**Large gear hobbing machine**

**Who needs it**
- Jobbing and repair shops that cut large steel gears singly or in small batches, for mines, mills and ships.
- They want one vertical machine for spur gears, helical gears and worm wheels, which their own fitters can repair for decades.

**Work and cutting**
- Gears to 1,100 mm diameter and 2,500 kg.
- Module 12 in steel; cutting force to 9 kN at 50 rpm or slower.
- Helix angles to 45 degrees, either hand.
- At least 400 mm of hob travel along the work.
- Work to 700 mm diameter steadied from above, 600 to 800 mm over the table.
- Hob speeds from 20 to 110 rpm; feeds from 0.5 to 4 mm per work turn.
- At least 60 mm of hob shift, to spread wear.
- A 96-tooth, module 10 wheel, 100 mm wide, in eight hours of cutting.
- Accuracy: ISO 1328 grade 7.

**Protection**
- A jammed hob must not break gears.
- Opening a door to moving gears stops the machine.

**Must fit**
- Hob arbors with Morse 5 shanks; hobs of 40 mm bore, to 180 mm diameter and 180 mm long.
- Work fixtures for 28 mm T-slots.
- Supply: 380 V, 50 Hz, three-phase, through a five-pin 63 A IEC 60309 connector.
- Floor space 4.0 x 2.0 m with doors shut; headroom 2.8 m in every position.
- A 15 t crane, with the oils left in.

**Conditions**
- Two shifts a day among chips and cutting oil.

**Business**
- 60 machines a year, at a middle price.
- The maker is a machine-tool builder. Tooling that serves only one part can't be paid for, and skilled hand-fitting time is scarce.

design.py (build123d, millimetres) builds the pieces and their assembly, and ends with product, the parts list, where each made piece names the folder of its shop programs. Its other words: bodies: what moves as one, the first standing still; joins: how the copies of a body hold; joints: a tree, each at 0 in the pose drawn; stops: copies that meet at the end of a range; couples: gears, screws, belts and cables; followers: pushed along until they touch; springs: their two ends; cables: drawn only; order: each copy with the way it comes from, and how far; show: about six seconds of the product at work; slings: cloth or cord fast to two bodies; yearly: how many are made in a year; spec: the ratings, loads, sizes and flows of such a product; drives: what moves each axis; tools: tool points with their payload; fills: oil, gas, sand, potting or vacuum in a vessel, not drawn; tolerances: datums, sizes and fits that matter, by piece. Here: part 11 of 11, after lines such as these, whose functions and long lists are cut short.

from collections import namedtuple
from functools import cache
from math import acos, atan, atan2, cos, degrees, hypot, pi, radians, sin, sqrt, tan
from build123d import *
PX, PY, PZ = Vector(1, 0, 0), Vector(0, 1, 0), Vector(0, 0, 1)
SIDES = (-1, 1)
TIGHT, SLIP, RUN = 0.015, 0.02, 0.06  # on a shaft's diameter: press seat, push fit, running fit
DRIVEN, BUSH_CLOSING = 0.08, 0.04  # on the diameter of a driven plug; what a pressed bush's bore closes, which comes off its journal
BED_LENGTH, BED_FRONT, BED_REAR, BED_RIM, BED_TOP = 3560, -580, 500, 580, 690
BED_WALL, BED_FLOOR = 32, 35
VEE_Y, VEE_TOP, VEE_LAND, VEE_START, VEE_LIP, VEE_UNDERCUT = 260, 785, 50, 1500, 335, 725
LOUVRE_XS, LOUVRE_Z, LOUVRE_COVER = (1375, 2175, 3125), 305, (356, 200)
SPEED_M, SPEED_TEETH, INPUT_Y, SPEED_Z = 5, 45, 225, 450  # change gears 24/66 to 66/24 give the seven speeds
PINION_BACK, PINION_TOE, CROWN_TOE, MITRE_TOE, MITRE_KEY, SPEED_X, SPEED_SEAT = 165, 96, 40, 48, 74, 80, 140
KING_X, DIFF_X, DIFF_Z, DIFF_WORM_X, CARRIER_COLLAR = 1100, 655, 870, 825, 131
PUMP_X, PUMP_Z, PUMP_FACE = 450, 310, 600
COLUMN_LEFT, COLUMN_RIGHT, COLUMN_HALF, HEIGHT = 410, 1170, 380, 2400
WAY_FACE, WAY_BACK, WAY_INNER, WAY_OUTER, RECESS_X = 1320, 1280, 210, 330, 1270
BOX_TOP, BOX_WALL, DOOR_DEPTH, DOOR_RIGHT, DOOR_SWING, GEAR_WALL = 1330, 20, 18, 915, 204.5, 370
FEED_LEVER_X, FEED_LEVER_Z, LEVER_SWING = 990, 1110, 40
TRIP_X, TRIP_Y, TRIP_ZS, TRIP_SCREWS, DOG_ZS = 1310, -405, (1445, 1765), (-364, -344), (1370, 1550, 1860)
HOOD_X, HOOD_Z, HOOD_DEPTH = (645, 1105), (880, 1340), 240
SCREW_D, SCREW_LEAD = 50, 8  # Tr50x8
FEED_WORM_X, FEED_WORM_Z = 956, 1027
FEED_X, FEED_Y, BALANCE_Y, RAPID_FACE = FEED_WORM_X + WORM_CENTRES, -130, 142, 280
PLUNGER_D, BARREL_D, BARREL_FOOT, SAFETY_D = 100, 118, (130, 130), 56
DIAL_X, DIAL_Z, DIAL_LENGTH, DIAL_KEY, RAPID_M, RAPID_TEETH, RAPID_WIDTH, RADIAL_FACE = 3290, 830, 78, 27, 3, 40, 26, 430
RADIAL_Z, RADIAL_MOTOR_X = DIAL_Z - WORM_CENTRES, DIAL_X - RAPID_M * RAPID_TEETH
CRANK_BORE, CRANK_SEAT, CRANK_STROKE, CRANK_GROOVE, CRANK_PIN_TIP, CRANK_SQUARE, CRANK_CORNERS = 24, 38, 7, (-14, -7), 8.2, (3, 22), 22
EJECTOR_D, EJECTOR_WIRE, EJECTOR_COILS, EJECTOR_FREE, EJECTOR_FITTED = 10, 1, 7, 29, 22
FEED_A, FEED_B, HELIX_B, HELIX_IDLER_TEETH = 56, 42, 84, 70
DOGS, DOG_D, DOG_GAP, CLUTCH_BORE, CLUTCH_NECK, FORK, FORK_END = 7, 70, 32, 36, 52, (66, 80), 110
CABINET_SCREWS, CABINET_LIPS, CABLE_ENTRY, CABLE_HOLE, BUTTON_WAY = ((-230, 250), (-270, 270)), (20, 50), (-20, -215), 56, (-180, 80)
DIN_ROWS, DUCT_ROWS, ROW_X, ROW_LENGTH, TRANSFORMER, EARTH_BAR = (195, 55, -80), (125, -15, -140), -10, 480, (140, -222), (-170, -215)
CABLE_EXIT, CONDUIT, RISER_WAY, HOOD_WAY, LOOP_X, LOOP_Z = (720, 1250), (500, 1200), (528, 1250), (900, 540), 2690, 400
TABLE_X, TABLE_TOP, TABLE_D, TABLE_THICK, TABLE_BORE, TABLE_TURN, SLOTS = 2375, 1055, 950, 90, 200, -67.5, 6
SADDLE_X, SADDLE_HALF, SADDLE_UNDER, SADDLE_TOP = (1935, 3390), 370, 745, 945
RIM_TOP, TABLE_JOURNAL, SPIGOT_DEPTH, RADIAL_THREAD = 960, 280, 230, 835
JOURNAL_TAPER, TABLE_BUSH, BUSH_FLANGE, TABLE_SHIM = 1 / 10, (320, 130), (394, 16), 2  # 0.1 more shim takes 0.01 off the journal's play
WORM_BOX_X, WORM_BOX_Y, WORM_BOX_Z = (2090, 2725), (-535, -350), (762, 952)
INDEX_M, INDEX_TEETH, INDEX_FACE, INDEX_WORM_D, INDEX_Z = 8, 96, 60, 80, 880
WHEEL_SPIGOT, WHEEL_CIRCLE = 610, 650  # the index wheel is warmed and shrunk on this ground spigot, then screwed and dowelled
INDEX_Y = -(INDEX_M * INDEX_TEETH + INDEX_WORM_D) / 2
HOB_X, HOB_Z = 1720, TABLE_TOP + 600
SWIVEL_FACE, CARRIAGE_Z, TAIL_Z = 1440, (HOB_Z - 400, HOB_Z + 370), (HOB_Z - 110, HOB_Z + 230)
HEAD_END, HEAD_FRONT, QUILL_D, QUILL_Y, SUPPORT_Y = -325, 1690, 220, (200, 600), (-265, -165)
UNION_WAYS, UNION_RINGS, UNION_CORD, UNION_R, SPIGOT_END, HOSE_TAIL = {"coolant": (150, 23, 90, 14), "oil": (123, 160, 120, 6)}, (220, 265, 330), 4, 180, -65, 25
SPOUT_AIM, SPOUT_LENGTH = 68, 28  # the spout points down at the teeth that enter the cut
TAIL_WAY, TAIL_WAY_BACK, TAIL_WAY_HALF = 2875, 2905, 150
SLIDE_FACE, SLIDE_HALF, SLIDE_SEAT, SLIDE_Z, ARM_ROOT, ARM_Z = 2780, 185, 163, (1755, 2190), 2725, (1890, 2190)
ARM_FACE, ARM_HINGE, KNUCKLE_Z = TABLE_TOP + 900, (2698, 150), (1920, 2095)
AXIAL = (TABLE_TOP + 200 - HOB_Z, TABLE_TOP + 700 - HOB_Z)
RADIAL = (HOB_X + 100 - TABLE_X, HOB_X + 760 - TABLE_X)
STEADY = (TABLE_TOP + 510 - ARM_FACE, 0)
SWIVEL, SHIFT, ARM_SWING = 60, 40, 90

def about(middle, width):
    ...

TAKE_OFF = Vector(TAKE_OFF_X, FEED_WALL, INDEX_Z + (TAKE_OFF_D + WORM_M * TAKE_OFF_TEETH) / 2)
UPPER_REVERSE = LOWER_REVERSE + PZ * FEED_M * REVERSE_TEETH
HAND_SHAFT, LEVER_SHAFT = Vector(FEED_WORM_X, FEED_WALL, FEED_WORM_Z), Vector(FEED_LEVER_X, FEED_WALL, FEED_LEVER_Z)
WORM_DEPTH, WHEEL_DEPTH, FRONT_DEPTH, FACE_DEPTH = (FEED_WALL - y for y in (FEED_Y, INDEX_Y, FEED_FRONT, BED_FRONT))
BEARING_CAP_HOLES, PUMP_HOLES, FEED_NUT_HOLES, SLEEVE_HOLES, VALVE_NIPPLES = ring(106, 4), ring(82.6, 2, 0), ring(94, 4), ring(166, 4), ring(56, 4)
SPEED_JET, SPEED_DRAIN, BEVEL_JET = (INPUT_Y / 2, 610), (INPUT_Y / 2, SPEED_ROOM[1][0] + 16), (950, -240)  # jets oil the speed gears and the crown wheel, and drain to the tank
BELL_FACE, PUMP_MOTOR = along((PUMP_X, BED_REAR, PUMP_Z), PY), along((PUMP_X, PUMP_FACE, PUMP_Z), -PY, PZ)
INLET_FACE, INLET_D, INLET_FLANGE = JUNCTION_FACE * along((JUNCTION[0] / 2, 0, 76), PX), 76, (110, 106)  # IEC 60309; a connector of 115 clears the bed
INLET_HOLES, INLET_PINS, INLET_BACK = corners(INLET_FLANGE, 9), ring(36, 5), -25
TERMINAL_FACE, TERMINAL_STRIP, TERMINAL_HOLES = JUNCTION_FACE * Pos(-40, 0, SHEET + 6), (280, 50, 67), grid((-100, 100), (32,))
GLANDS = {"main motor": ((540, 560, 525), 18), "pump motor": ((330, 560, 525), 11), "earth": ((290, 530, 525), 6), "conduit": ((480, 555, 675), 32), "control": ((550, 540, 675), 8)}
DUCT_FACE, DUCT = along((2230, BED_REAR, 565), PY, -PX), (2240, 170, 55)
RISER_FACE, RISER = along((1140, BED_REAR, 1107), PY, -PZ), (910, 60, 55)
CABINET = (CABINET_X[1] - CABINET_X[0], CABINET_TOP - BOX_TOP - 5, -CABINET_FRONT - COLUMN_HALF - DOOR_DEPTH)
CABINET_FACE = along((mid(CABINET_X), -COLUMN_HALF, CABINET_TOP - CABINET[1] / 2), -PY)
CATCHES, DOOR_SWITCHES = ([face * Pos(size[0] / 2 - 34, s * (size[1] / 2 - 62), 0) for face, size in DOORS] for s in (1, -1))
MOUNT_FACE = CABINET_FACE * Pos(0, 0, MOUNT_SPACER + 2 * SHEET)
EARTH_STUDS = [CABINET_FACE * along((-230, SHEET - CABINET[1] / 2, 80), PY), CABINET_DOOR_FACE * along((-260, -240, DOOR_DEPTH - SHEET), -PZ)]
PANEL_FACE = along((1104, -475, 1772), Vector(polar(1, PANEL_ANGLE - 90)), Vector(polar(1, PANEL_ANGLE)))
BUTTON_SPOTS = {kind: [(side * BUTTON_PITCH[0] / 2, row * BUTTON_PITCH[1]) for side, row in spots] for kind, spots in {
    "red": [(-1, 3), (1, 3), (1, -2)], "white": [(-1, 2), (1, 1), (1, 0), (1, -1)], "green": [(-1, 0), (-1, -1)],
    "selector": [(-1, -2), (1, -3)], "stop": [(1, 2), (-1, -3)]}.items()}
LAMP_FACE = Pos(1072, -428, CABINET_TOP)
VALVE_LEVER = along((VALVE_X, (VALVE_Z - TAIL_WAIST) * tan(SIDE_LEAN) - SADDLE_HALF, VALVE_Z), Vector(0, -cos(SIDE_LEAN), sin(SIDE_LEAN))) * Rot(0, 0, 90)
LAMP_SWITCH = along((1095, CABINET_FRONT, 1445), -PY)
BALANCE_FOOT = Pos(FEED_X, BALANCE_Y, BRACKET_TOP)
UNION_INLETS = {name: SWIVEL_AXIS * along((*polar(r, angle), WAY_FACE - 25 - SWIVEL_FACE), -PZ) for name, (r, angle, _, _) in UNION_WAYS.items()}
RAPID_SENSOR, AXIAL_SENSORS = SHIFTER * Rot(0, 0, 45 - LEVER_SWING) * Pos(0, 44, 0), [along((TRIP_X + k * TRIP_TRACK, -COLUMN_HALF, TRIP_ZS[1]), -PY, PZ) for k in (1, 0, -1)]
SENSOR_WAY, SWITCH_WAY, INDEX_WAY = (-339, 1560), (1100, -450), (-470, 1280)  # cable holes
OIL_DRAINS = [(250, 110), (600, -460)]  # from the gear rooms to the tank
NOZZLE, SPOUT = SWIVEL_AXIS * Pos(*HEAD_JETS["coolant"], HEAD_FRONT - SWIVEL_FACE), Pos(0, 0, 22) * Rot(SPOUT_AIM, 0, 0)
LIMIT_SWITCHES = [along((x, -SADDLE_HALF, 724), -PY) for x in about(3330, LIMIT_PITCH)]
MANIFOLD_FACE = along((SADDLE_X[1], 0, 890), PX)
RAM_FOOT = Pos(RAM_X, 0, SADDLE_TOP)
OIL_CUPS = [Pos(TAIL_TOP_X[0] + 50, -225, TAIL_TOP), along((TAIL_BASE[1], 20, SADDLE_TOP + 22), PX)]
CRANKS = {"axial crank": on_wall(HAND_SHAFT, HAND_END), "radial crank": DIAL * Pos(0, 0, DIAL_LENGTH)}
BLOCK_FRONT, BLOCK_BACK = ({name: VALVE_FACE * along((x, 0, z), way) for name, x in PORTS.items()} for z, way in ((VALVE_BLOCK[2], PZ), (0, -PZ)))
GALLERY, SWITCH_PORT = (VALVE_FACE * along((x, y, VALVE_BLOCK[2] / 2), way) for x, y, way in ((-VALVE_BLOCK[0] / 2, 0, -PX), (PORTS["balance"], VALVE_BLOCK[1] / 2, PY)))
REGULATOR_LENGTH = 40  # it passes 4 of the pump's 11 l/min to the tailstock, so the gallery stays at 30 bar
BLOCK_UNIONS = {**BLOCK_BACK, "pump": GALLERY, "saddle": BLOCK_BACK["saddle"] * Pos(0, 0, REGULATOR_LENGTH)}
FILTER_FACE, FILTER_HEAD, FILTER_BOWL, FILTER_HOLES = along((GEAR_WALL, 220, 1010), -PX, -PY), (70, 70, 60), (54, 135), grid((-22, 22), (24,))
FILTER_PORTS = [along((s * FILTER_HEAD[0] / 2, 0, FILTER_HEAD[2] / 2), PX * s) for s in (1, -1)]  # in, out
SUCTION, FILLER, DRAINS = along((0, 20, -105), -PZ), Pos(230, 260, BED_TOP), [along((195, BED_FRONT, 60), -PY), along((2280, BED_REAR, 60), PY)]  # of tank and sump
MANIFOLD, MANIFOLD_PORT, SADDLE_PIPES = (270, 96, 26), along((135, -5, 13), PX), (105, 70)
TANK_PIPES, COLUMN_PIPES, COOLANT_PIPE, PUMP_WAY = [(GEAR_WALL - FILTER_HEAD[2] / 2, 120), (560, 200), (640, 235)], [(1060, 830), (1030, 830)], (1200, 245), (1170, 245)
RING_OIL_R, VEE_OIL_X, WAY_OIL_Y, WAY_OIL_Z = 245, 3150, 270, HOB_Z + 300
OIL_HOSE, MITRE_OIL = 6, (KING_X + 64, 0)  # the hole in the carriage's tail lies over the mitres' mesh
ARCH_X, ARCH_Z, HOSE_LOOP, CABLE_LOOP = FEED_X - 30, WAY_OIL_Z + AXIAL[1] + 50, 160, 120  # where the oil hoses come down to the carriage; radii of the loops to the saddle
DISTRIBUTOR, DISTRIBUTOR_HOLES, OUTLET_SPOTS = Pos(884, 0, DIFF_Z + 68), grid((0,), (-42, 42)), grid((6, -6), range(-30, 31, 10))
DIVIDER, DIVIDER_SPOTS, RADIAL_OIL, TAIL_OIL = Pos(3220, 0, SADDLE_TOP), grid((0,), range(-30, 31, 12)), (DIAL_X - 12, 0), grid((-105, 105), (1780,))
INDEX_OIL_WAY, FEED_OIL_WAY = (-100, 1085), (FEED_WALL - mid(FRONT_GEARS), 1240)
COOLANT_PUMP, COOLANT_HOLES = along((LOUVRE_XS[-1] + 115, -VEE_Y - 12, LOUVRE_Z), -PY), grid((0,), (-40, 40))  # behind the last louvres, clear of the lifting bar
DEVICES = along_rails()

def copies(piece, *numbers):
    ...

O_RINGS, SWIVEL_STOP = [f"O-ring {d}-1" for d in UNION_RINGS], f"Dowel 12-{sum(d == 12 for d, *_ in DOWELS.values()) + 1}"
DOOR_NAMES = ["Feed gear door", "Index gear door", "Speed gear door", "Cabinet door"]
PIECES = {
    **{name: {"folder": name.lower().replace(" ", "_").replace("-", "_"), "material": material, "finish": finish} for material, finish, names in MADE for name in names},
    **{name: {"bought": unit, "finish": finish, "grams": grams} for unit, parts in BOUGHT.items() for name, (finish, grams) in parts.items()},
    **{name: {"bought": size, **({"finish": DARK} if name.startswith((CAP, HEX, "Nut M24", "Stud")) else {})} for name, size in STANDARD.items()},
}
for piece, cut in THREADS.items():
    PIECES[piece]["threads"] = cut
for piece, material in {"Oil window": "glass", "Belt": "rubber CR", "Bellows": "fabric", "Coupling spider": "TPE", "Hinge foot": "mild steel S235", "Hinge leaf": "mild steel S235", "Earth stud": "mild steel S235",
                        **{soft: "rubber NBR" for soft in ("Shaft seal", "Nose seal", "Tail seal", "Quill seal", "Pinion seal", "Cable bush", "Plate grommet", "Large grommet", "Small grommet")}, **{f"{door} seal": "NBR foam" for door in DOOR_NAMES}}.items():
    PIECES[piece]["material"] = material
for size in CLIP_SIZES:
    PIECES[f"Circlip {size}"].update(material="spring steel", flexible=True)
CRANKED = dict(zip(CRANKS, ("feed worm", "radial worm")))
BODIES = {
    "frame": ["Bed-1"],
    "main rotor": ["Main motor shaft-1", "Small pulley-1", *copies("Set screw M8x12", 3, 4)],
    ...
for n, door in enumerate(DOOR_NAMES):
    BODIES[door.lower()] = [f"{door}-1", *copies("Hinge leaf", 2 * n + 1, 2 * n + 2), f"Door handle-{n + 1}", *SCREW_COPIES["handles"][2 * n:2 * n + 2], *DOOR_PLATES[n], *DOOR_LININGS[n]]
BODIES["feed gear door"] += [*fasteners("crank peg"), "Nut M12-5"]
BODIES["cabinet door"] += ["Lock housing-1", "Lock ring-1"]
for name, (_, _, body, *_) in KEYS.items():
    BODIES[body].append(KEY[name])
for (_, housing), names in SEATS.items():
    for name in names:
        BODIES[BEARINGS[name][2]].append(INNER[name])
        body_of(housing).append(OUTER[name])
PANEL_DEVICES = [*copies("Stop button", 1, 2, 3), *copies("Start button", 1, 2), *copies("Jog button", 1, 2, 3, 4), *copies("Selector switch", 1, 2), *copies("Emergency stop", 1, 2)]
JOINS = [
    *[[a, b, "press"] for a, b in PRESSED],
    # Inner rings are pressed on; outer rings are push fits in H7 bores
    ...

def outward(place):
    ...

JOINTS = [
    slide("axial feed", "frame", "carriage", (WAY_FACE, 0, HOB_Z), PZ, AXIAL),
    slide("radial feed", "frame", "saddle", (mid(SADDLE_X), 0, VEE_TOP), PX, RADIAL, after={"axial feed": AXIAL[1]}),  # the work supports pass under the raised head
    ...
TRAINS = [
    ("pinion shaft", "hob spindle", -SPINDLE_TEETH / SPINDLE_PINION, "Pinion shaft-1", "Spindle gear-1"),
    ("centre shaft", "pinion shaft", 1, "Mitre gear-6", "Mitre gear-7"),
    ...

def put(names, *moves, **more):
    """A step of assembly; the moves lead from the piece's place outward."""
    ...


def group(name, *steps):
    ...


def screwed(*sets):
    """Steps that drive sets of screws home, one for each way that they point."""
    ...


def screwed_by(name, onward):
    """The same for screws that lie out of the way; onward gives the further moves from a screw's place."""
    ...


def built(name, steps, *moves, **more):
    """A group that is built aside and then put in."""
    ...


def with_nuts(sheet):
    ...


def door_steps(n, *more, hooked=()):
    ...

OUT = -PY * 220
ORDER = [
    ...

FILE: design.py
    *built("mounting plate", [*with_nuts("Mounting plate"), put("Plate grommet-1", OUT), put([*copies("DIN rail", 1, 2, 3), *copies("Wire duct", 1, 2, 3), "Control transformer-1", "Earth bar-1"], OUT),
                              *screwed("rails", "wire ducts", "transformer", "earth bar"), put(DEVICES, OUT)], OUT), *screwed("cabinet"),
    put("Main switch-1", -PX * 100), put(copies("Door catch", 1, 4) + copies("Door switch", 1, 4), -PY * 30), put(copies("Door catch", 2, 3) + copies("Door switch", 2, 3), -PX * 30),
    put(copies("Proximity switch", 2, 3, 4), -PY * 30), *screwed("main switch", "catches", "door switches", "axial sensor"),
    put("Button housing-1", -PY * 250), *screwed("button housing"), put("Lamp switch-1", -PY * 50),

    group("button plate", put("Button plate-1"), put(PANEL_DEVICES, outward(PANEL_FACE) * 60), put(copies("Button nut", *range(1, len(PANEL_DEVICES) + 1)), outward(PANEL_FACE) * -60)),
    put("@button plate", outward(PANEL_FACE) * 60), *screwed("button plate"), put("@trip rod", -PY * 250), *screwed_by("trip brackets", lambda at: [PZ * 40, -PY * 300]),
    put("Lamp-1", -PY * 200), *screwed("lamp"), *door_steps(0, *screwed("crank peg"), put("Nut M12-5", -PY * 60)), *door_steps(1), *door_steps(2),
    *door_steps(3, put(["Lock housing-1", "Lock tongue-1"], PY * 40), put("Lock ring-1", -PY * 20), hooked=[-PX * 9.3]), *screwed("hinges"),
    put(copies("Louvre cover", 1, 2, 3), -PY * 40), put("End cover-1", PX * 30), put("Rear cover-1", PY * 40),
    put("Back cover-1", -PX * 60), put("Top cover-1", PZ * 40),
    *screwed("louvres", "end cover", "rear cover", "back cover", "top cover"),
]


def line(d, finish, *points):
    return {"d": d, "finish": finish, "through": [[body, list(at), list(way)] for body, at, way in points]}


def laid(d, *corners, body="frame"):
    """The points of a cable that runs straight from corner to corner, with bends of three diameters' radius."""
    spots = [Vector(corner) for corner in corners]
    spots = spots[:1] + [b for a, b in zip(spots, spots[1:]) if (b - a).length > 1]
    points = [(body, spots[0], (spots[1] - spots[0]).normalized())]
    for a, b, c in zip(spots, spots[1:], spots[2:]):
        reach = min(3.3 * d, 0.48 * (b - a).length, 0.48 * (c - b).length)
        points += [(body, b + way * s * reach, way) for s, way in zip(SIDES, ((b - a).normalized(), (c - b).normalized()))]
    return points + [(body, spots[-1], (spots[-1] - spots[-2]).normalized())]


def cable(d, *corners, finish="black rubber"):
    return line(d, finish, *laid(d, *corners))


def spot(place, *offset):
    return (place * Pos(*offset)).position


def rising(outlet):
    """From an outlet of the distributor up to the level at which the oil lines run."""
    start = OUTLETS[outlet]
    return [start, (start.X, start.Y, INDEX_OIL_WAY[1])]


def arched(outlet, y, *run):
    """An oil hose rises from the distributor and arches down to its run on the carriage, with the length for the whole travel."""
    up, down = Vector(OUTLETS[outlet].X, OUTLETS[outlet].Y, ARCH_Z), Vector(ARCH_X, y, ARCH_Z)
    half = (down - up) / 2
    return [("frame", OUTLETS[outlet], PZ), ("frame", up, PZ), ("frame", up + half + PZ * half.length, half.normalized()), ("frame", down, -PZ),
            *laid(OIL_HOSE, (ARCH_X, y, WAY_OIL_Z + 45), *run, body="carriage")]


def hanging(y, z):
    """A loop behind the bed that takes up the saddle's travel, and enters the duct's end at this height."""
    x, upper, lower = DUCT_FACE.position.X + DUCT[0] / 2, z - HOSE_LOOP, z - HOSE_LOOP - 50
    return [("frame", (x - HOSE_LOOP, y, lower), -PZ), ("frame", (x, y - 36, lower - HOSE_LOOP), (1, -0.2, 0)),
            *[("frame", (x + HOSE_LOOP, y - 72, height), PZ) for height in (lower, upper)], ("frame", (x, DUCT_Y, z), -PX)]


def shared(outlet, hole, z):
    """From an outlet of the saddle's divider over to a hole, and down it to z."""
    return [*[spot(DIVIDER, *DIVIDER_SPOTS[outlet], height) for height in (40, 70)], (*hole, SADDLE_TOP + 70), (*hole, z)]


def on_plate(u, v, height=35):
    return spot(MOUNT_FACE, u, v, height)


def terminal(device, side, shift=0):
    """From a device's upper (1) or lower (-1) terminals through a slot into the next wiring duct."""
    place, (_, height, _) = DEVICES[device]
    u, v, _ = (MOUNT_FACE.inverse() * place).position
    slot = ROW_X + 25 * round((u + shift - ROW_X) / 25)
    lane = min((row for row in (TOP_LANE, *DUCT_ROWS) if (row - v) * side > 0), key=lambda row: abs(row - v))
    return [on_plate(slot, v + side * height / 2), on_plate(slot, lane)]


def wired(d, start, end, finish="black rubber"):
    """Cores between two terminals; from one duct to another they pass at the right."""
    across_rows = [Vector(on_plate(SIDE_LANE, 0).X, at.Y, at.Z) for at in (start[-1], end[-1])] if abs(start[-1].Z - end[-1].Z) > 1 else []
    return cable(d, *start, *across_rows, *end[::-1], finish=finish)


TOP_LANE, SIDE_LANE, SWITCH_LANE = 280, 256, -285
SWITCH_IN, SWITCH_OUT = ([on_plate(SWITCH_LANE, v, 66), on_plate(SWITCH_LANE, lane)] for v, lane in ((30, DUCT_ROWS[1]), (90, TOP_LANE)))
PRIMARY, SECONDARY = ([on_plate(u, TRANSFORMER[1] + 14, 110), on_plate(u, DUCT_ROWS[2], 110), on_plate(u, DUCT_ROWS[2])] for u in about(TRANSFORMER[0], 40))
ENTRY = on_plate(*CABLE_ENTRY)
TO_POWER, TO_CONTROL = (terminal(strip, -1, shift)[::-1] for strip, shift in (("Power terminals-1", 75), ("Control terminals-1", -100)))
THROUGH_COLUMN = [(CABLE_EXIT[0], 480, CABLE_EXIT[1]), (CABLE_EXIT[0], 200, CABLE_EXIT[1]), (ENTRY.X, -200, ENTRY.Z), ENTRY - PY * 60, on_plate(CABLE_ENTRY[0], DUCT_ROWS[2], 95)]
IN_CONDUIT = [(*GLANDS["conduit"][0][:2], 960), (GLANDS["conduit"][0][0], *CONDUIT), (HOOD_X[0] + 12, *CONDUIT)]
UP_RISER = [(RISER_FACE.position.X, RISER_WAY[0], DUCT_FACE.position.Z), (RISER_FACE.position.X, *RISER_WAY), (900, *RISER_WAY)]
TRUNK, SIDE_ENTRY = (1052, -410), spot(CABINET_FACE, CABINET[0] / 2, *BUTTON_WAY)
FROM_HOUSING = [SIDE_ENTRY + PX * 30, SIDE_ENTRY - PX * 40, on_plate(SIDE_LANE, DUCT_ROWS[2]), *terminal("Control terminals-1", -1, 100)[::-1]]
FROM_GEARBOX = [(*SWITCH_WAY, INDEX_WAY[1]), (*SWITCH_WAY, SIDE_ENTRY.Z), *FROM_HOUSING]
BREAKERS = ["Main motor breaker-1", "Axial motor breaker-1", *copies("Small motor breaker", 1, 2), "Coolant breaker-1", "Control breaker-1"]
STARTERS = dict(zip(BREAKERS, (copies("Main contactor", 1, 2), copies("Contactor", 1, 2, 7), copies("Contactor", 3, 4), ["Contactor-5"], ["Contactor-6"])))

# Supply: 380 V 50 Hz three-phase, 40 A, from the works' mains by the inlet plug and supply terminals of the junction box, the conduit and the power terminals to the main switch and the breakers.
# Control and lamp: 24 V 6 A from the transformer, with a control breaker before and after it; one side is earthed.
# Main motor 11 kW 22.6 A: breaker, reversing main contactors, harness in the conduit, 4 x 6 cable from the junction box.
# Axial rapid motor 3 kW 6.8 A: breaker, contactors 1 and 2, 7 x 1.5 cable through the column into the hood.
# Its brake: contactor 7 lifts it while the motor runs, and while the feed lever stands at hand or power feed, where the motor idles with the worm.
# Radial rapid motor 1.1 kW 2.7 A: breaker, contactors 3 and 4, 4 x 1.5 cable by riser and bed duct, and in a loop to the saddle.
# Pump motor 1.1 kW 2.7 A: breaker, contactor 5, 4 x 1.5 cable from the junction box. Coolant pump 0.25 kW 0.7 A: breaker, contactor 6, 4 x 1.5 cable down the column into the bed.
# The oil pressure switch: in series with the main contactors' coils.
# The two emergency stops and the four door switches: in series to the safety relay, which feeds all contactor coils.
# Buttons, lamp and its switch: two-core 24 V cables through the cabinet's side to the control terminals.
# The feed lever's switch frees the axial rapid only with the clutch out.
# Each travel switch has its own cable and relay, which drops out at its dog or if the cable breaks, and stops that direction alone; the other stays free to back off:
# proximity switch 2 (bottom) contactor 1, 4 (top) contactor 2; limit switch 1 (inward) contactor 3, 2 (outward) contactor 4.
# Proximity switch 3 (end of feed) leaves the rapids alone; like 2 and 4 it breaks the main contactors' latch, which stops the power feed.
RUBBER, RED, EARTH = "black rubber", "red plastic", "#7fae2a plastic"
PIPE, OIL_LINE, PIPE_Z, DUCT_Y = "steel", "copper", MANIFOLD_FACE.position.Z + MANIFOLD_PORT.position.Y, RISER_WAY[0]
UNIONS = {name: spot(port, 0, 0, 24) for name, port in BLOCK_UNIONS.items()}
FILTER_IN, FILTER_OUT = (spot(FILTER_FACE * port, 0, 0, 24) for port in FILTER_PORTS)
OUTLETS = [spot(DISTRIBUTOR, u, v, 40) for u, v in OUTLET_SPOTS]
TO_FEED_BOX = [(345, *INDEX_OIL_WAY), (345, INDEX_OIL_WAY[0], FEED_OIL_WAY[1]), (345, *FEED_OIL_WAY)]
VALVE_PORTS = [[spot(VALVE_LEVER, *place, -depth) for depth in (139, 180)] for place in VALVE_NIPPLES]
TAILS = {"coolant": spot(UNION_INLETS["coolant"], 0, 0, HOSE_TAIL), "oil": spot(UNION_INLETS["oil"], 0, 0, -15)}  # the oil line's end is set in its hole with sealant
CABLES = [
    *[cable(9, *[spot(INLET_FACE, *pin, INLET_BACK - run) for run in (0, 35)], spot(TERMINAL_FACE, 150, 60, 18 + 10 * n), *[spot(TERMINAL_FACE, 96 - 17.5 * n, v, 18 + 10 * n) for v in (60, 25)], finish=core)
      for n, (pin, core) in enumerate(zip(INLET_PINS, (RUBBER, RUBBER, RUBBER, "blue plastic", EARTH)))],
    line(18, RUBBER, *laid(18, (540, 560, 575), (540, 560, 500)), ("frame", (640, 800, 200), (1, 1, -1)), ("frame", (850, 990, 150), PX), ("frame", (1030, 980, 180), (1, -0.3, 0.1)), ("frame", (1095, 950, 245), PZ)),
    line(11, RUBBER, *laid(11, (330, 560, 575), (330, 560, 500)), ("frame", (350, 660, 430), (0.3, 1, -0.5)), ("frame", (PUMP_X - 42, 707, 408), PX)),
    cable(6, (290, 530, 575), (290, 530, 460), (270, 520, 460), (250, 502, 498), finish=EARTH),
    cable(32, GLANDS["conduit"][0], *IN_CONDUIT),
    cable(20, (*GLANDS["conduit"][0][:2], 625), *IN_CONDUIT[:2], (CABLE_EXIT[0], *CONDUIT), (CABLE_EXIT[0], 420, CABLE_EXIT[1]), *THROUGH_COLUMN[1:], on_plate(-70, DIN_ROWS[2], 48)),
    cable(8, (550, 540, 625), (550, 540, 750), (*HOOD_WAY, 810), (*HOOD_WAY, 915), (760, HOOD_WAY[1], 915), (760, HOOD_WAY[1], CABLE_EXIT[1]), *THROUGH_COLUMN, *TO_CONTROL),
    cable(12, (FEED_WORM_X, 430, 1135), (FEED_WORM_X, 480, 1150), (FEED_WORM_X, 480, CABLE_EXIT[1]), *THROUGH_COLUMN, on_plate(-95, DIN_ROWS[2], 48)),
    # The radial motor's cable, and its earth core, which bonds the saddle
    *[line(d, finish, ("saddle", (RADIAL_MOTOR_X - 42, 537, 930), -PX), ("saddle", (2960, 590, 830), (-0.4, 0.2, -1)),
           ("saddle", (LOOP_X + 2 * CABLE_LOOP, 600, LOOP_Z), -PZ), ("frame", (LOOP_X + CABLE_LOOP, 565, LOOP_Z - CABLE_LOOP), (-1, -0.3, 0)),
           *laid(12, (LOOP_X, RISER_WAY[0], LOOP_Z), (LOOP_X, RISER_WAY[0], DUCT_FACE.position.Z), *UP_RISER, *THROUGH_COLUMN, *end))
      for d, finish, end in ((12, RUBBER, [on_plate(-115, DIN_ROWS[2], 48)]), (4, EARTH, [on_plate(EARTH_BAR[0] + 30, EARTH_BAR[1] + 45), on_plate(EARTH_BAR[0] + 30, EARTH_BAR[1] + 7, 10)]))],
    # In the cabinet
    wired(7, terminal("Power terminals-1", 1, -75), SWITCH_IN), *[wired(7, SWITCH_OUT, terminal(breaker, 1)) for breaker in BREAKERS],
    *[wired(6, terminal(breaker, -1), terminal(contactor, 1)) for breaker, contactors in STARTERS.items() for contactor in contactors],
    *[wired(6, terminal(contactor, -1), terminal("Power terminals-1", 1, 25 * n - 50)) for n, contactors in enumerate(STARTERS.values()) for contactor in contactors],
    wired(5, terminal("Control breaker-1", -1), PRIMARY), wired(5, SECONDARY, terminal("Control breaker-2", -1), RED),
    wired(5, terminal("Control breaker-2", 1), terminal("Safety relay-1", 1), RED), wired(6, terminal("Safety relay-1", -1), terminal("Control terminals-1", 1, 100), RED),
    wired(4, terminal("Safety relay-1", 1), terminal("Limit relay module-1", 1), RED), wired(8, terminal("Limit relay module-1", -1), terminal("Control terminals-1", 1, 75), RED),
    *[wired(4, terminal(contactor, -1, 10), terminal("Control terminals-1", 1, 25 * n - 100), RED) for n, contactor in enumerate(sum(STARTERS.values(), []))],
    cable(6, on_plate(EARTH_BAR[0] + 10, EARTH_BAR[1] + 7, 10), on_plate(EARTH_BAR[0] + 10, EARTH_BAR[1] + 45), terminal("Power terminals-1", -1, -25)[0], finish=EARTH),
    wired(4, SECONDARY, [on_plate(EARTH_BAR[0] - 15, EARTH_BAR[1] + 7, 10), on_plate(EARTH_BAR[0] - 15, DUCT_ROWS[2])], EARTH),
    cable(5, on_plate(EARTH_BAR[0] - 30, EARTH_BAR[1] - 7, 10), on_plate(EARTH_BAR[0] - 30, EARTH_BAR[1] - 45, 20), spot(EARTH_STUDS[0], 0, 0, 12), finish=EARTH),
    line(5, EARTH, ("frame", on_plate(EARTH_BAR[0] - 42, EARTH_BAR[1] - 7, 10), -PZ), ("frame", on_plate(-160, -280, 35), PX), ("frame", on_plate(-115, -285, 75), -PY),
         ("frame", on_plate(-170, -285, 115), -PX), ("cabinet door", spot(EARTH_STUDS[1], 0, 0, 12), PZ)),
    # Buttons, lamp and switches
    *[cable(5, spot(PANEL_FACE, u, v, -34), spot(PANEL_FACE, u, v, -46), (*TRUNK, PANEL_FACE.position.Z + v - 20), (*TRUNK, 1520), *FROM_HOUSING) for u, v in sum(BUTTON_SPOTS.values(), [])],
    cable(5, LAMP_FACE.position, spot(LAMP_FACE, 0, 0, -30), (*TRUNK, 1920), (*TRUNK, 1520), spot(LAMP_SWITCH, 0, 12, -70), spot(LAMP_SWITCH, 0, 12, -30)),
    cable(5, spot(LAMP_SWITCH, 0, -12, -30), spot(LAMP_SWITCH, 0, -12, -80), *FROM_HOUSING),
    cable(5, DOOR_SWITCHES[0].position, spot(DOOR_SWITCHES[0], 0, 0, -45), spot(DOOR_SWITCHES[0], 245, 0, -45), spot(DOOR_SWITCHES[0], 245, 420, -45), *FROM_GEARBOX),
    cable(5, DOOR_SWITCHES[1].position, spot(DOOR_SWITCHES[1], 0, 0, -45), spot(DOOR_SWITCHES[1], -57, 490, -45), (DOOR_RIGHT, *INDEX_WAY), *FROM_GEARBOX),
    cable(5, DOOR_SWITCHES[2].position, spot(DOOR_SWITCHES[2], 0, 0, -OIL_DRAINS[0][0]), (*OIL_DRAINS[0], 330), (*OIL_DRAINS[0], 770), (180, OIL_DRAINS[0][1], 800),
          (180, OIL_DRAINS[0][1], INDEX_WAY[1]), (180, *INDEX_WAY), (DOOR_RIGHT, *INDEX_WAY), *FROM_GEARBOX),
    cable(5, DOOR_SWITCHES[3].position, spot(DOOR_SWITCHES[3], 0, 0, -80), *FROM_HOUSING[2:]),
    cable(5, spot(RAPID_SENSOR, 0, 8, 3), spot(RAPID_SENSOR, 0, 70, 3), *FROM_GEARBOX),
    *[line(4, RUBBER, *laid(4, spot(sensor, -22, 0, 3), spot(sensor, -45, 0, 3), (1238, -383, TRIP_ZS[1] - 45), (1238, -383, TRIP_ZS[1] - 90), body="carriage"),
           ("frame", (1238, -383, 1250), -PZ), ("frame", (1213, -350, 1209), (-1, 1.3, 0)),
           *laid(5, (1188, -318, 1250), (1188, -318, 1480), (1200, *SENSOR_WAY), (1100, *SENSOR_WAY), (870, -300, 1560), (870, -80, 1600), (770, -80, 1600), *THROUGH_COLUMN[2:], *TO_CONTROL)) for sensor in AXIAL_SENSORS],
    *[line(5, RUBBER, *laid(5, *[spot(switch, 0, v, 15) for v in (16, 32)], *[(3402, -SADDLE_HALF - 15, z) for z in (756, 831)], (3402, SADDLE_HALF, 831), body="saddle"), ("saddle", (3320, 610, 740), (-0.8, 0.5, -1)),
           *hanging(616, DUCT_FACE.position.Z), *laid(5, (LOOP_X, DUCT_Y, DUCT_FACE.position.Z), *UP_RISER, *THROUGH_COLUMN, *TO_CONTROL)) for switch in LIMIT_SWITCHES],
    # The pump's suction hose
    cable(25, *[spot(BELL_FACE * SUCTION, 0, 0, z) for z in (110, 210)], spot(BELL_FACE * SUCTION, 0, 0, 210) - PZ * 220),
    # Pipes at 30 bar: pump to filter and valve block, relief to tank, balance cylinder, and through the bed duct to the saddle's hoses and back
    cable(10, spot(BELL_FACE, 46, 0, -70), (535, BED_REAR - 70, PUMP_Z), (535, TANK_PIPES[0][1], PUMP_Z), (*TANK_PIPES[0], PUMP_Z), (*TANK_PIPES[0], FILTER_IN.Z), FILTER_IN, finish=PIPE),
    cable(10, FILTER_OUT, FILTER_OUT + PY * 55, (FILTER_OUT.X, FILTER_OUT.Y + 55, UNIONS["pump"].Z), UNIONS["pump"], finish=PIPE),
    cable(10, UNIONS["tank"], UNIONS["tank"] + PX * 70, (*TANK_PIPES[1], 1000), (*TANK_PIPES[1], 600), (520, 85, 540), (520, 85, 100), finish=PIPE),
    cable(10, UNIONS["balance"], UNIONS["balance"] + PX * 510, (904, UNIONS["balance"].Y, 850), spot(BALANCE_FOOT, -136, 0, 60), spot(BALANCE_FOOT, -13 - BARREL_D / 2, 0, 60), finish=PIPE),
    cable(10, UNIONS["saddle"], UNIONS["saddle"] + PX * (306 - REGULATOR_LENGTH), (700, 122, 1050), (700, 215, 980), (700, 215, 830), (1060, 215, 830), (1060, DUCT_Y, 830), (1060, DUCT_Y, 600), (3350, DUCT_Y, 600), finish=PIPE),
    cable(10, (3350, DUCT_Y, 540), (1030, DUCT_Y, 540), (1030, DUCT_Y, 830), (1030, 235, 830), (*TANK_PIPES[2], 830), (*TANK_PIPES[2], 600), (600, 55, 540), (520, 55, 420), (520, 55, 100), finish=PIPE),
    # In the saddle: manifold to the tailstock's valve, its return, and both ends of its cylinder
    *[line(8, PIPE, *laid(8, *port, *run, body="saddle")) for port, run in zip(VALVE_PORTS, (
        [(3120, 0, SADDLE_TOP + 545), spot(RAM_FOOT, 51, 0, 545)],
        [(3095, -120, 1325), (3095, 320, 1325)],
        [(3120, -60, 1400), (3120, 0, SADDLE_TOP + 45), spot(RAM_FOOT, 51, 0, 45)],
        [(VEE_OIL_X, 88, 1500), (VEE_OIL_X, 88, PIPE_Z), (3195, SADDLE_PIPES[0], PIPE_Z), (SADDLE_X[1], SADDLE_PIPES[0], PIPE_Z)]))],
    # Oil lines in the saddle: from the manifold to the divider, which meters equal shares whatever their back pressure, to the vees, the ring way (two), the radial screw and its worm
    *[line(4, OIL_LINE, *laid(4, *run, body="saddle")) for run in (
        [(SADDLE_X[1], SADDLE_PIPES[1], PIPE_Z), (VEE_OIL_X, SADDLE_PIPES[1], PIPE_Z), (VEE_OIL_X, SADDLE_PIPES[1], SADDLE_TOP + 12), spot(DIVIDER, -45, 0, 12), spot(DIVIDER, -12, 0, 12)],
        *[shared(n, (VEE_OIL_X, s * VEE_Y), VEE_TOP + 8) for n, s in zip((0, 5), SIDES)],
        *[[*shared(n, (VEE_OIL_X - 10, 78), PIPE_Z), (2880, 70, 790), (TABLE_X + RING_OIL_R, 0, 785), (TABLE_X + RING_OIL_R, 0, RIM_TOP)] for n in (3, 4)],
        [*shared(2, (VEE_OIL_X + 10, 78), 850), (3195, 0, 810), (3195, 0, RADIAL_Z + SCREW_D / 2 + 4)], shared(1, RADIAL_OIL, DIAL_Z + 30),
        # From the tailstock's oil cups to its ways, and to the radial wheel's pan
        *[[spot(OIL_CUPS[0], 0, 0, -25), spot(OIL_CUPS[0], 0, 0, -200), (3060, -150, z + 60), (3060, y, z + 20), (TAIL_WAY + 120, y, z), (TAIL_WAY + 80, y, z)] for y, z in TAIL_OIL],
        [spot(OIL_CUPS[1], 0, 0, -85), spot(OIL_CUPS[1], 0, 0, -108), (*RADIAL_OIL, SADDLE_TOP + 10), (*RADIAL_OIL, DIAL_Z + 30)])],
    # Oil lines at 2 bar: to the distributor, and on to the speed gears, crown wheel, worms, mitres, differential, index and feed gears, take-off worm, feed nut, the carriage's mitres, column ways and head
    cable(4, *rising(13), (*TANK_PIPES[2], INDEX_OIL_WAY[1]), (*TANK_PIPES[2], SPEED_JET[1]), (450, *SPEED_JET), (SPEED_X + 23, *SPEED_JET), (SPEED_X + 23, SPEED_JET[0], SPEED_JET[1] - 20), finish=OIL_LINE),
    cable(4, *rising(12), (890, BEVEL_JET[1], INDEX_OIL_WAY[1]), (890, BEVEL_JET[1], 800), (*BEVEL_JET, 740), (*BEVEL_JET, SPEED_Z), (990, -150, SPEED_Z), (990, -55, SPEED_Z), finish=OIL_LINE),
    cable(6, UNIONS["lubrication"], UNIONS["lubrication"] + PX * 526, (920, 50, 1000), spot(DISTRIBUTOR, 42, 0, 12), spot(DISTRIBUTOR, 12, 0, 12), finish=OIL_LINE),
    *[cable(4, *rising(n), (x, y, INDEX_OIL_WAY[1]), (x, y, z), finish=OIL_LINE) for n, x, y, z in ((0, FEED_WORM_X, FEED_Y, 1056), (1, 1040, -28, 940), (9, DIFF_WORM_X, 0, 984), (10, DIFF_X, 0, 950))],
    *[cable(4, *rising(n), (480, *INDEX_OIL_WAY), *run, finish=OIL_LINE) for n, run in (
        (8, [(320, *INDEX_OIL_WAY), (320, INDEX_OIL_WAY[0], 950)]),
        (7, [*TO_FEED_BOX, (UPPER_REVERSE.X, *FEED_OIL_WAY), (UPPER_REVERSE.X, FEED_OIL_WAY[0], 1212)]),
        (11, [*TO_FEED_BOX, (COLUMN_LEFT + 6, *FEED_OIL_WAY), (COLUMN_LEFT + 6, INDEX_Y, TAKE_OFF.Z + 90), TAKE_OFF + (0, -WHEEL_DEPTH, 70), TAKE_OFF + (0, -WHEEL_DEPTH, 50)]))],
    line(OIL_HOSE, RUBBER, *arched(2, FEED_Y, (ARCH_X, FEED_Y, TAIL_Z[1]))),
    line(OIL_HOSE, RUBBER, *arched(5, 50, (ARCH_X, 50, WAY_OIL_Z), (MITRE_OIL[0], 50, WAY_OIL_Z), (*MITRE_OIL, WAY_OIL_Z), (*MITRE_OIL, TAIL_Z[1] - 15))),
    *[line(OIL_HOSE, RUBBER, *arched(n, s * 65, (ARCH_X, s * 65, WAY_OIL_Z), (1200, s * 65, WAY_OIL_Z), (1200, s * 198.5, TAIL_Z[1] + 40), (1200, s * 198.5, TAIL_Z[1] - 50), *run))
      for n, s, run in zip((3, 4, 6), (-1, -1, 1), (
          [(1290, -199, TAIL_Z[1] - 50), (1290, -202, WAY_OIL_Z), (WAY_FACE, -202, WAY_OIL_Z)], [(1200, -198.5, TAILS["oil"].Z), (1200, TAILS["oil"].Y, TAILS["oil"].Z), TAILS["oil"]],
          [(1290, 199, TAIL_Z[1] - 50), (1290, 202, WAY_OIL_Z), (WAY_FACE, 202, WAY_OIL_Z)]))],
    # Coolant: from the sump to the pump, up the column, and through the swivel to the jet above the hob
    cable(16, spot(COOLANT_PUMP, -235, 0, 70), spot(COOLANT_PUMP, -295, 0, 70), spot(COOLANT_PUMP, -295, BED_FLOOR + 15 - LOUVRE_Z, 70)),
    line(14, RUBBER, *laid(14, spot(COOLANT_PUMP, -198, 0, 150), spot(COOLANT_PUMP, -198, 0, 200), spot(COOLANT_PUMP, -198, -95, 200), (3042, 100, 210), (1350, 100, 210), (1300, 215, 270), (*COOLANT_PIPE, 400),
                           (*COOLANT_PIPE, 1100), (1200, 222, 1210), (900, 222, 1210), (900, 222, 1450)),
         ("carriage", (1045, 222, HOB_Z + 340), PX),  # a loop of 145 radius follows the carriage
         *laid(14, (1190, 222, HOB_Z + 195), (1190, 222, TAILS["coolant"].Z), (1190, TAILS["coolant"].Y, TAILS["coolant"].Z), TAILS["coolant"], body="carriage")),
    cable(5, spot(SWITCH_PORT, 0, 0, 50), (340, 179, INDEX_WAY[1]), (340, *INDEX_WAY), (500, *INDEX_WAY), *FROM_GEARBOX),
    cable(9, spot(COOLANT_PUMP, -90, -56, 70), spot(COOLANT_PUMP, -90, -115, 70), (3150, 70, 190), (1320, 70, 190), (1290, 210, 190), (*PUMP_WAY, 380), (*PUMP_WAY, 1250), (720, 245, 1250), *THROUGH_COLUMN[2:], *TO_POWER),
    # Pressure and return hoses to the saddle, and on to the tailstock's valve
    line(16, RUBBER, ("saddle", spot(MANIFOLD_FACE * MANIFOLD_PORT, 0, 0, 24), PY), ("saddle", (3440, 370, 830), (0, 1, -0.15)), ("saddle", (3350, 580, 735), (-0.9, 0.5, -1)), *hanging(600, 600)),
    line(16, RUBBER, ("saddle", (3095, 353, 1325), PY), ("saddle", (3290, 450, 1010), (0.7, 0, -1)), ("saddle", (3380, 600, 740), (-0.2, 0.6, -1)), *hanging(632, 540)),
    # Oil pipe to the index worm; oil and coolant hoses on the head
    line(7, "brass", ("saddle", (WORM_BOX_X[1], -505, 905), PX), ("saddle", (2770, -450, 885), (0.3, 1, 0)), ("saddle", (2782, -SADDLE_HALF, 892), PY)),
    line(12, RUBBER, ("head", (1620, 400, HOB_Z + 200), PZ), ("head", (1700, 430, HOB_Z + 232), PX), ("quill", (1775, 440, HOB_Z + 93), -PZ)),
    line(12, RUBBER, ("head", (1650, 440, HOB_Z + 192), (0.5, 0, 1)), ("head", (1850, 470, HOB_Z + 225), PX), ("head", (2010, 490, HOB_Z + 100), -PZ), ("quill", (HOB_X + QUILL_D / 2, 490, HOB_Z - 5), -PX)),
]

CUTTING_FORCE = 10000  # module 12 in steel, in two cuts

product = {
    "name": "Vertical gear hobbing machine, 1250 mm",
    "yearly": 60,
    "pieces": PIECES,
    "bodies": BODIES,
    "joins": JOINS,
    "joints": JOINTS,
    "stops": [
        *[{"joint": "axial feed", "at": at, "between": ["Carriage-1", "Column-1"]} for at in AXIAL],
        *[{"joint": "radial feed", "at": at, "between": ["Saddle-1", stop]} for at, stop in zip(RADIAL, ("Bed-1", "Screw bracket-1"))],
        *[{"joint": "tailstock", "at": at, "between": ["Tailstock slide-1", "Tailstock column-1"]} for at in STEADY],
        *[{"joint": "swivel", "at": s * SWIVEL, "between": ["Hob head-1", SWIVEL_STOP]} for s in SIDES],
        {"joint": "arm swing", "at": ARM_SWING, "between": ["Tailstock arm-1", "Arm stop pin-1"]},
        *[{"joint": f"{name}.slide", "at": 0, "between": [f"Crank square-{n}", f"Crank pin-{2 * n}"]} for n, name in enumerate(CRANKS, 1)],
        *[{"joint": "hob shift", "at": s * SHIFT, "between": ["Quill-1", "Quill clamp-1"]} for s in SIDES],
        *[{"joint": "feed lever", "at": s * LEVER_SWING, "between": ["Feed lever hub-1", "Stop pin-1"]} for s in SIDES],
        *[{"joint": door.lower(), "at": DOOR_SWING, "between": [f"{door}-1", f"Hinge foot-{2 * n + 1}"]} for n, door in enumerate(DOOR_NAMES)],
        *[{"joint": "valve lever", "at": s * LEVER_SWING, "between": ["Valve lever hub-1", "Stop pin-2"]} for s in SIDES],
    ],
    "couples": [
        *[{"follows": follows, "drive": drive, "ratio": ratio, "between": pair} for follows, drive, ratio, *pair in TRAINS],
        {"follows": "main rotor", "drive": "input shaft", "between": ["Small pulley-1", "Large pulley-1"], "belt": "Belt-1"},
        {"follows": "feed clutch", "drive": "shifter", "ratio": 1, "between": ["Feed clutch-1", "Shifter arm-1"]},  # the fork in its groove
    ],
    "followers": [{"joint": "shifter", "between": ["Cam ball-1", "Clutch cam-1"], "toward": -1}],
    "springs": [
        {"copy": "Clutch spring-1", "from": ["frame", list(LEVER_SHAFT - PY * FRONT_DEPTH)], "to": ["shifter", list(LEVER_SHAFT - PY * FORK_END)]},
        *[{"copy": f"Ejector spring-{n}", "from": [CRANKED[name], list(spot(place, 0, 0, -CRANK_SEAT))], "to": [name, list(spot(place, 0, 0, EJECTOR_FITTED - CRANK_SEAT))]}
          for n, (name, place) in enumerate(CRANKS.items(), 1)],
    ],
    "slings": [["Bellows-1", "carriage", "frame"]],
    "drives": [
        # With the change gears as fitted the hob turns at 45 rpm, and the table follows at 0.94 rpm; the shear pin sets the peak
        {"joint": "hob spindle", "by": ["Main motor-1", "Main motor shaft-1"], "rated": 1950, "peak": 2650, "speed": 271, "brake": False},
        # The rapid motors; their ratings are what the worm wheels carry, and the safety coupling and the slip hub set their peaks
        {"joint": "axial feed", "by": ["Axial motor-1", "Axial motor shaft-1"], "rated": 30000, "peak": 66000, "speed": 6, "brake": True},
        {"joint": "radial feed", "by": ["Radial motor-1", "Radial motor shaft-1"], "rated": 15000, "peak": 23500, "speed": 5.8, "brake": False},
        {"joint": "tailstock", "by": ["Tailstock cylinder-1", "Tailstock rod-1"], "rated": 5800, "peak": 5800, "speed": 34, "brake": False},  # upward, on 4 l/min; 4,000 N and 49 a second downward
        {"joint": "pump rotor", "by": ["Pump motor-1", "Pump motor shaft-1"], "rated": 7.5, "peak": 16, "speed": 8400, "brake": False},
    ],
    "tools": [{"on": "Table-1", "at": [TABLE_X, 0, TABLE_TOP], "payload_kg": 3000}, {"on": "Hob arbor-1", "at": [HOB_X, 20, HOB_Z], "payload_kg": 50}],
    "fills": [{"in": "Bed-1", "of": "mineral oil", "litres": 150}, {"in": "Bed-1", "of": "cutting oil", "litres": 260}],  # the tank to 200, the sump to 150
    "cables": CABLES,
    "order": ORDER,
    "show": [
        {"move": {"valve lever": -LEVER_SWING, "tailstock": -155, "swivel": 30, "feed lever": -LEVER_SWING}, "seconds": 0.9},
        {"move": {"valve lever": 0, "radial feed": -330, "axial feed": AXIAL[1], "swivel": 0, "hob shift": 25}, "seconds": 1.1},
        {"move": {"axial feed": -60}, "seconds": 0.5},
        {"move": {"feed lever": LEVER_SWING}, "seconds": 0.3},
        {"move": {"hob spindle": 16 * 360, "axial feed": -60 - 16 / 48 * 1.2 * FEED_A / FEED_B}, "seconds": 2.4, "steady": True},
        {"move": {"feed lever": -LEVER_SWING, "radial feed": 60}, "seconds": 0.7},
        {"move": {"axial feed": -330, "tailstock": 0}, "seconds": 0.8},
    ],

    "tolerances": {
        "Table": {"general": "ISO 2768-mK", "features": [{"at": [TABLE_BORE / 2, 0, -15], "size": "H7"}, {"at": [(WHEEL_SPIGOT + DRIVEN) / 2, 0, INDEX_Z + 22 - TABLE_TOP], "size": [0, 0.04]}]},  # the spigot is 610 p6
        "Index wheel": {"general": "ISO 2768-mK", "features": [{"at": [WHEEL_SPIGOT / 2, 0, 22], "size": "H6"}]},
        "Table bush": {"general": "ISO 2768-mK", "features": [{"at": [(TABLE_BUSH[0] - SLIP) / 2, 0, INDEX_Z - RIM_TOP], "size": "h6"}]},
        "Arbor base": {"general": "ISO 2768-mK", "features": [{"at": [TABLE_BORE / 2 - SLIP, 0, -15], "size": "h6"}]},
        "Tailstock column": {"general": "ISO 2768-mK", "features": [{"at": [15, s * TAIL_WAY_HALF, ARM_FACE - SADDLE_TOP], "place": 0.03} for s in SIDES]},
        "Tailstock slide": {"general": "ISO 2768-mK", "features": [{"at": [30, s * SLIDE_SEAT, 0], "place": 0.03} for s in SIDES]},
    },
    "spec": {
        "size": [3600, None, HEIGHT], "grams": 13_000_000,
        "volts": 380, "watts": 18750,
        "mates": [["Spindle-1", "MT5 socket"], ["Hob arbor-1", "hob arbor 40"], ["Table-1", "T-slot 28"]],
        "work": [
            {"drive": "axial feed", "by": "motor", "out": "axial feed", "travel": AXIAL[1] - AXIAL[0], "newtons": CUTTING_FORCE, "rated": 30000},
            {"drive": "radial feed", "by": "motor", "out": "radial feed", "travel": RADIAL[1] - RADIAL[0], "newtons": CUTTING_FORCE / 2, "rated": 15000},
            {"drive": "tailstock", "by": "fluid", "out": "tailstock", "travel": STEADY[1] - STEADY[0], "newtons": 2000, "rated": 5800},
        ],
        "loads": [
            {"on": "Table-1", "newtons": 30000, "way": [0, 0, -1], "at": [TABLE_X, 0, TABLE_TOP]},
            {"on": "Hob arbor-1", "newtons": CUTTING_FORCE, "way": [0, 0, 1], "at": [HOB_X, 20, HOB_Z]},
            {"in": "Valve block-1", "bar": 30},
        ],
        "flows": [
            {"of": "oil", "bar": 30, "in": list(spot(GALLERY, 0, 0, 22)), "out": list(spot(BLOCK_BACK["balance"], 0, 0, 22)), "bore": 7},
            {"of": "oil", "bar": 30, "in": list(spot(MANIFOLD_FACE * MANIFOLD_PORT, 0, 0, 22)), "out": list(spot(MANIFOLD_FACE, SADDLE_PIPES[0], MANIFOLD_PORT.position.Y, 2)), "bore": 6},
            {"of": "coolant", "bar": 2.5, "in": list(TAILS["coolant"] + PX * 2), "out": list(spot(NOZZLE * SPOUT, 0, 0, SPOUT_LENGTH - 2)), "bore": 8},
        ],
    },
}
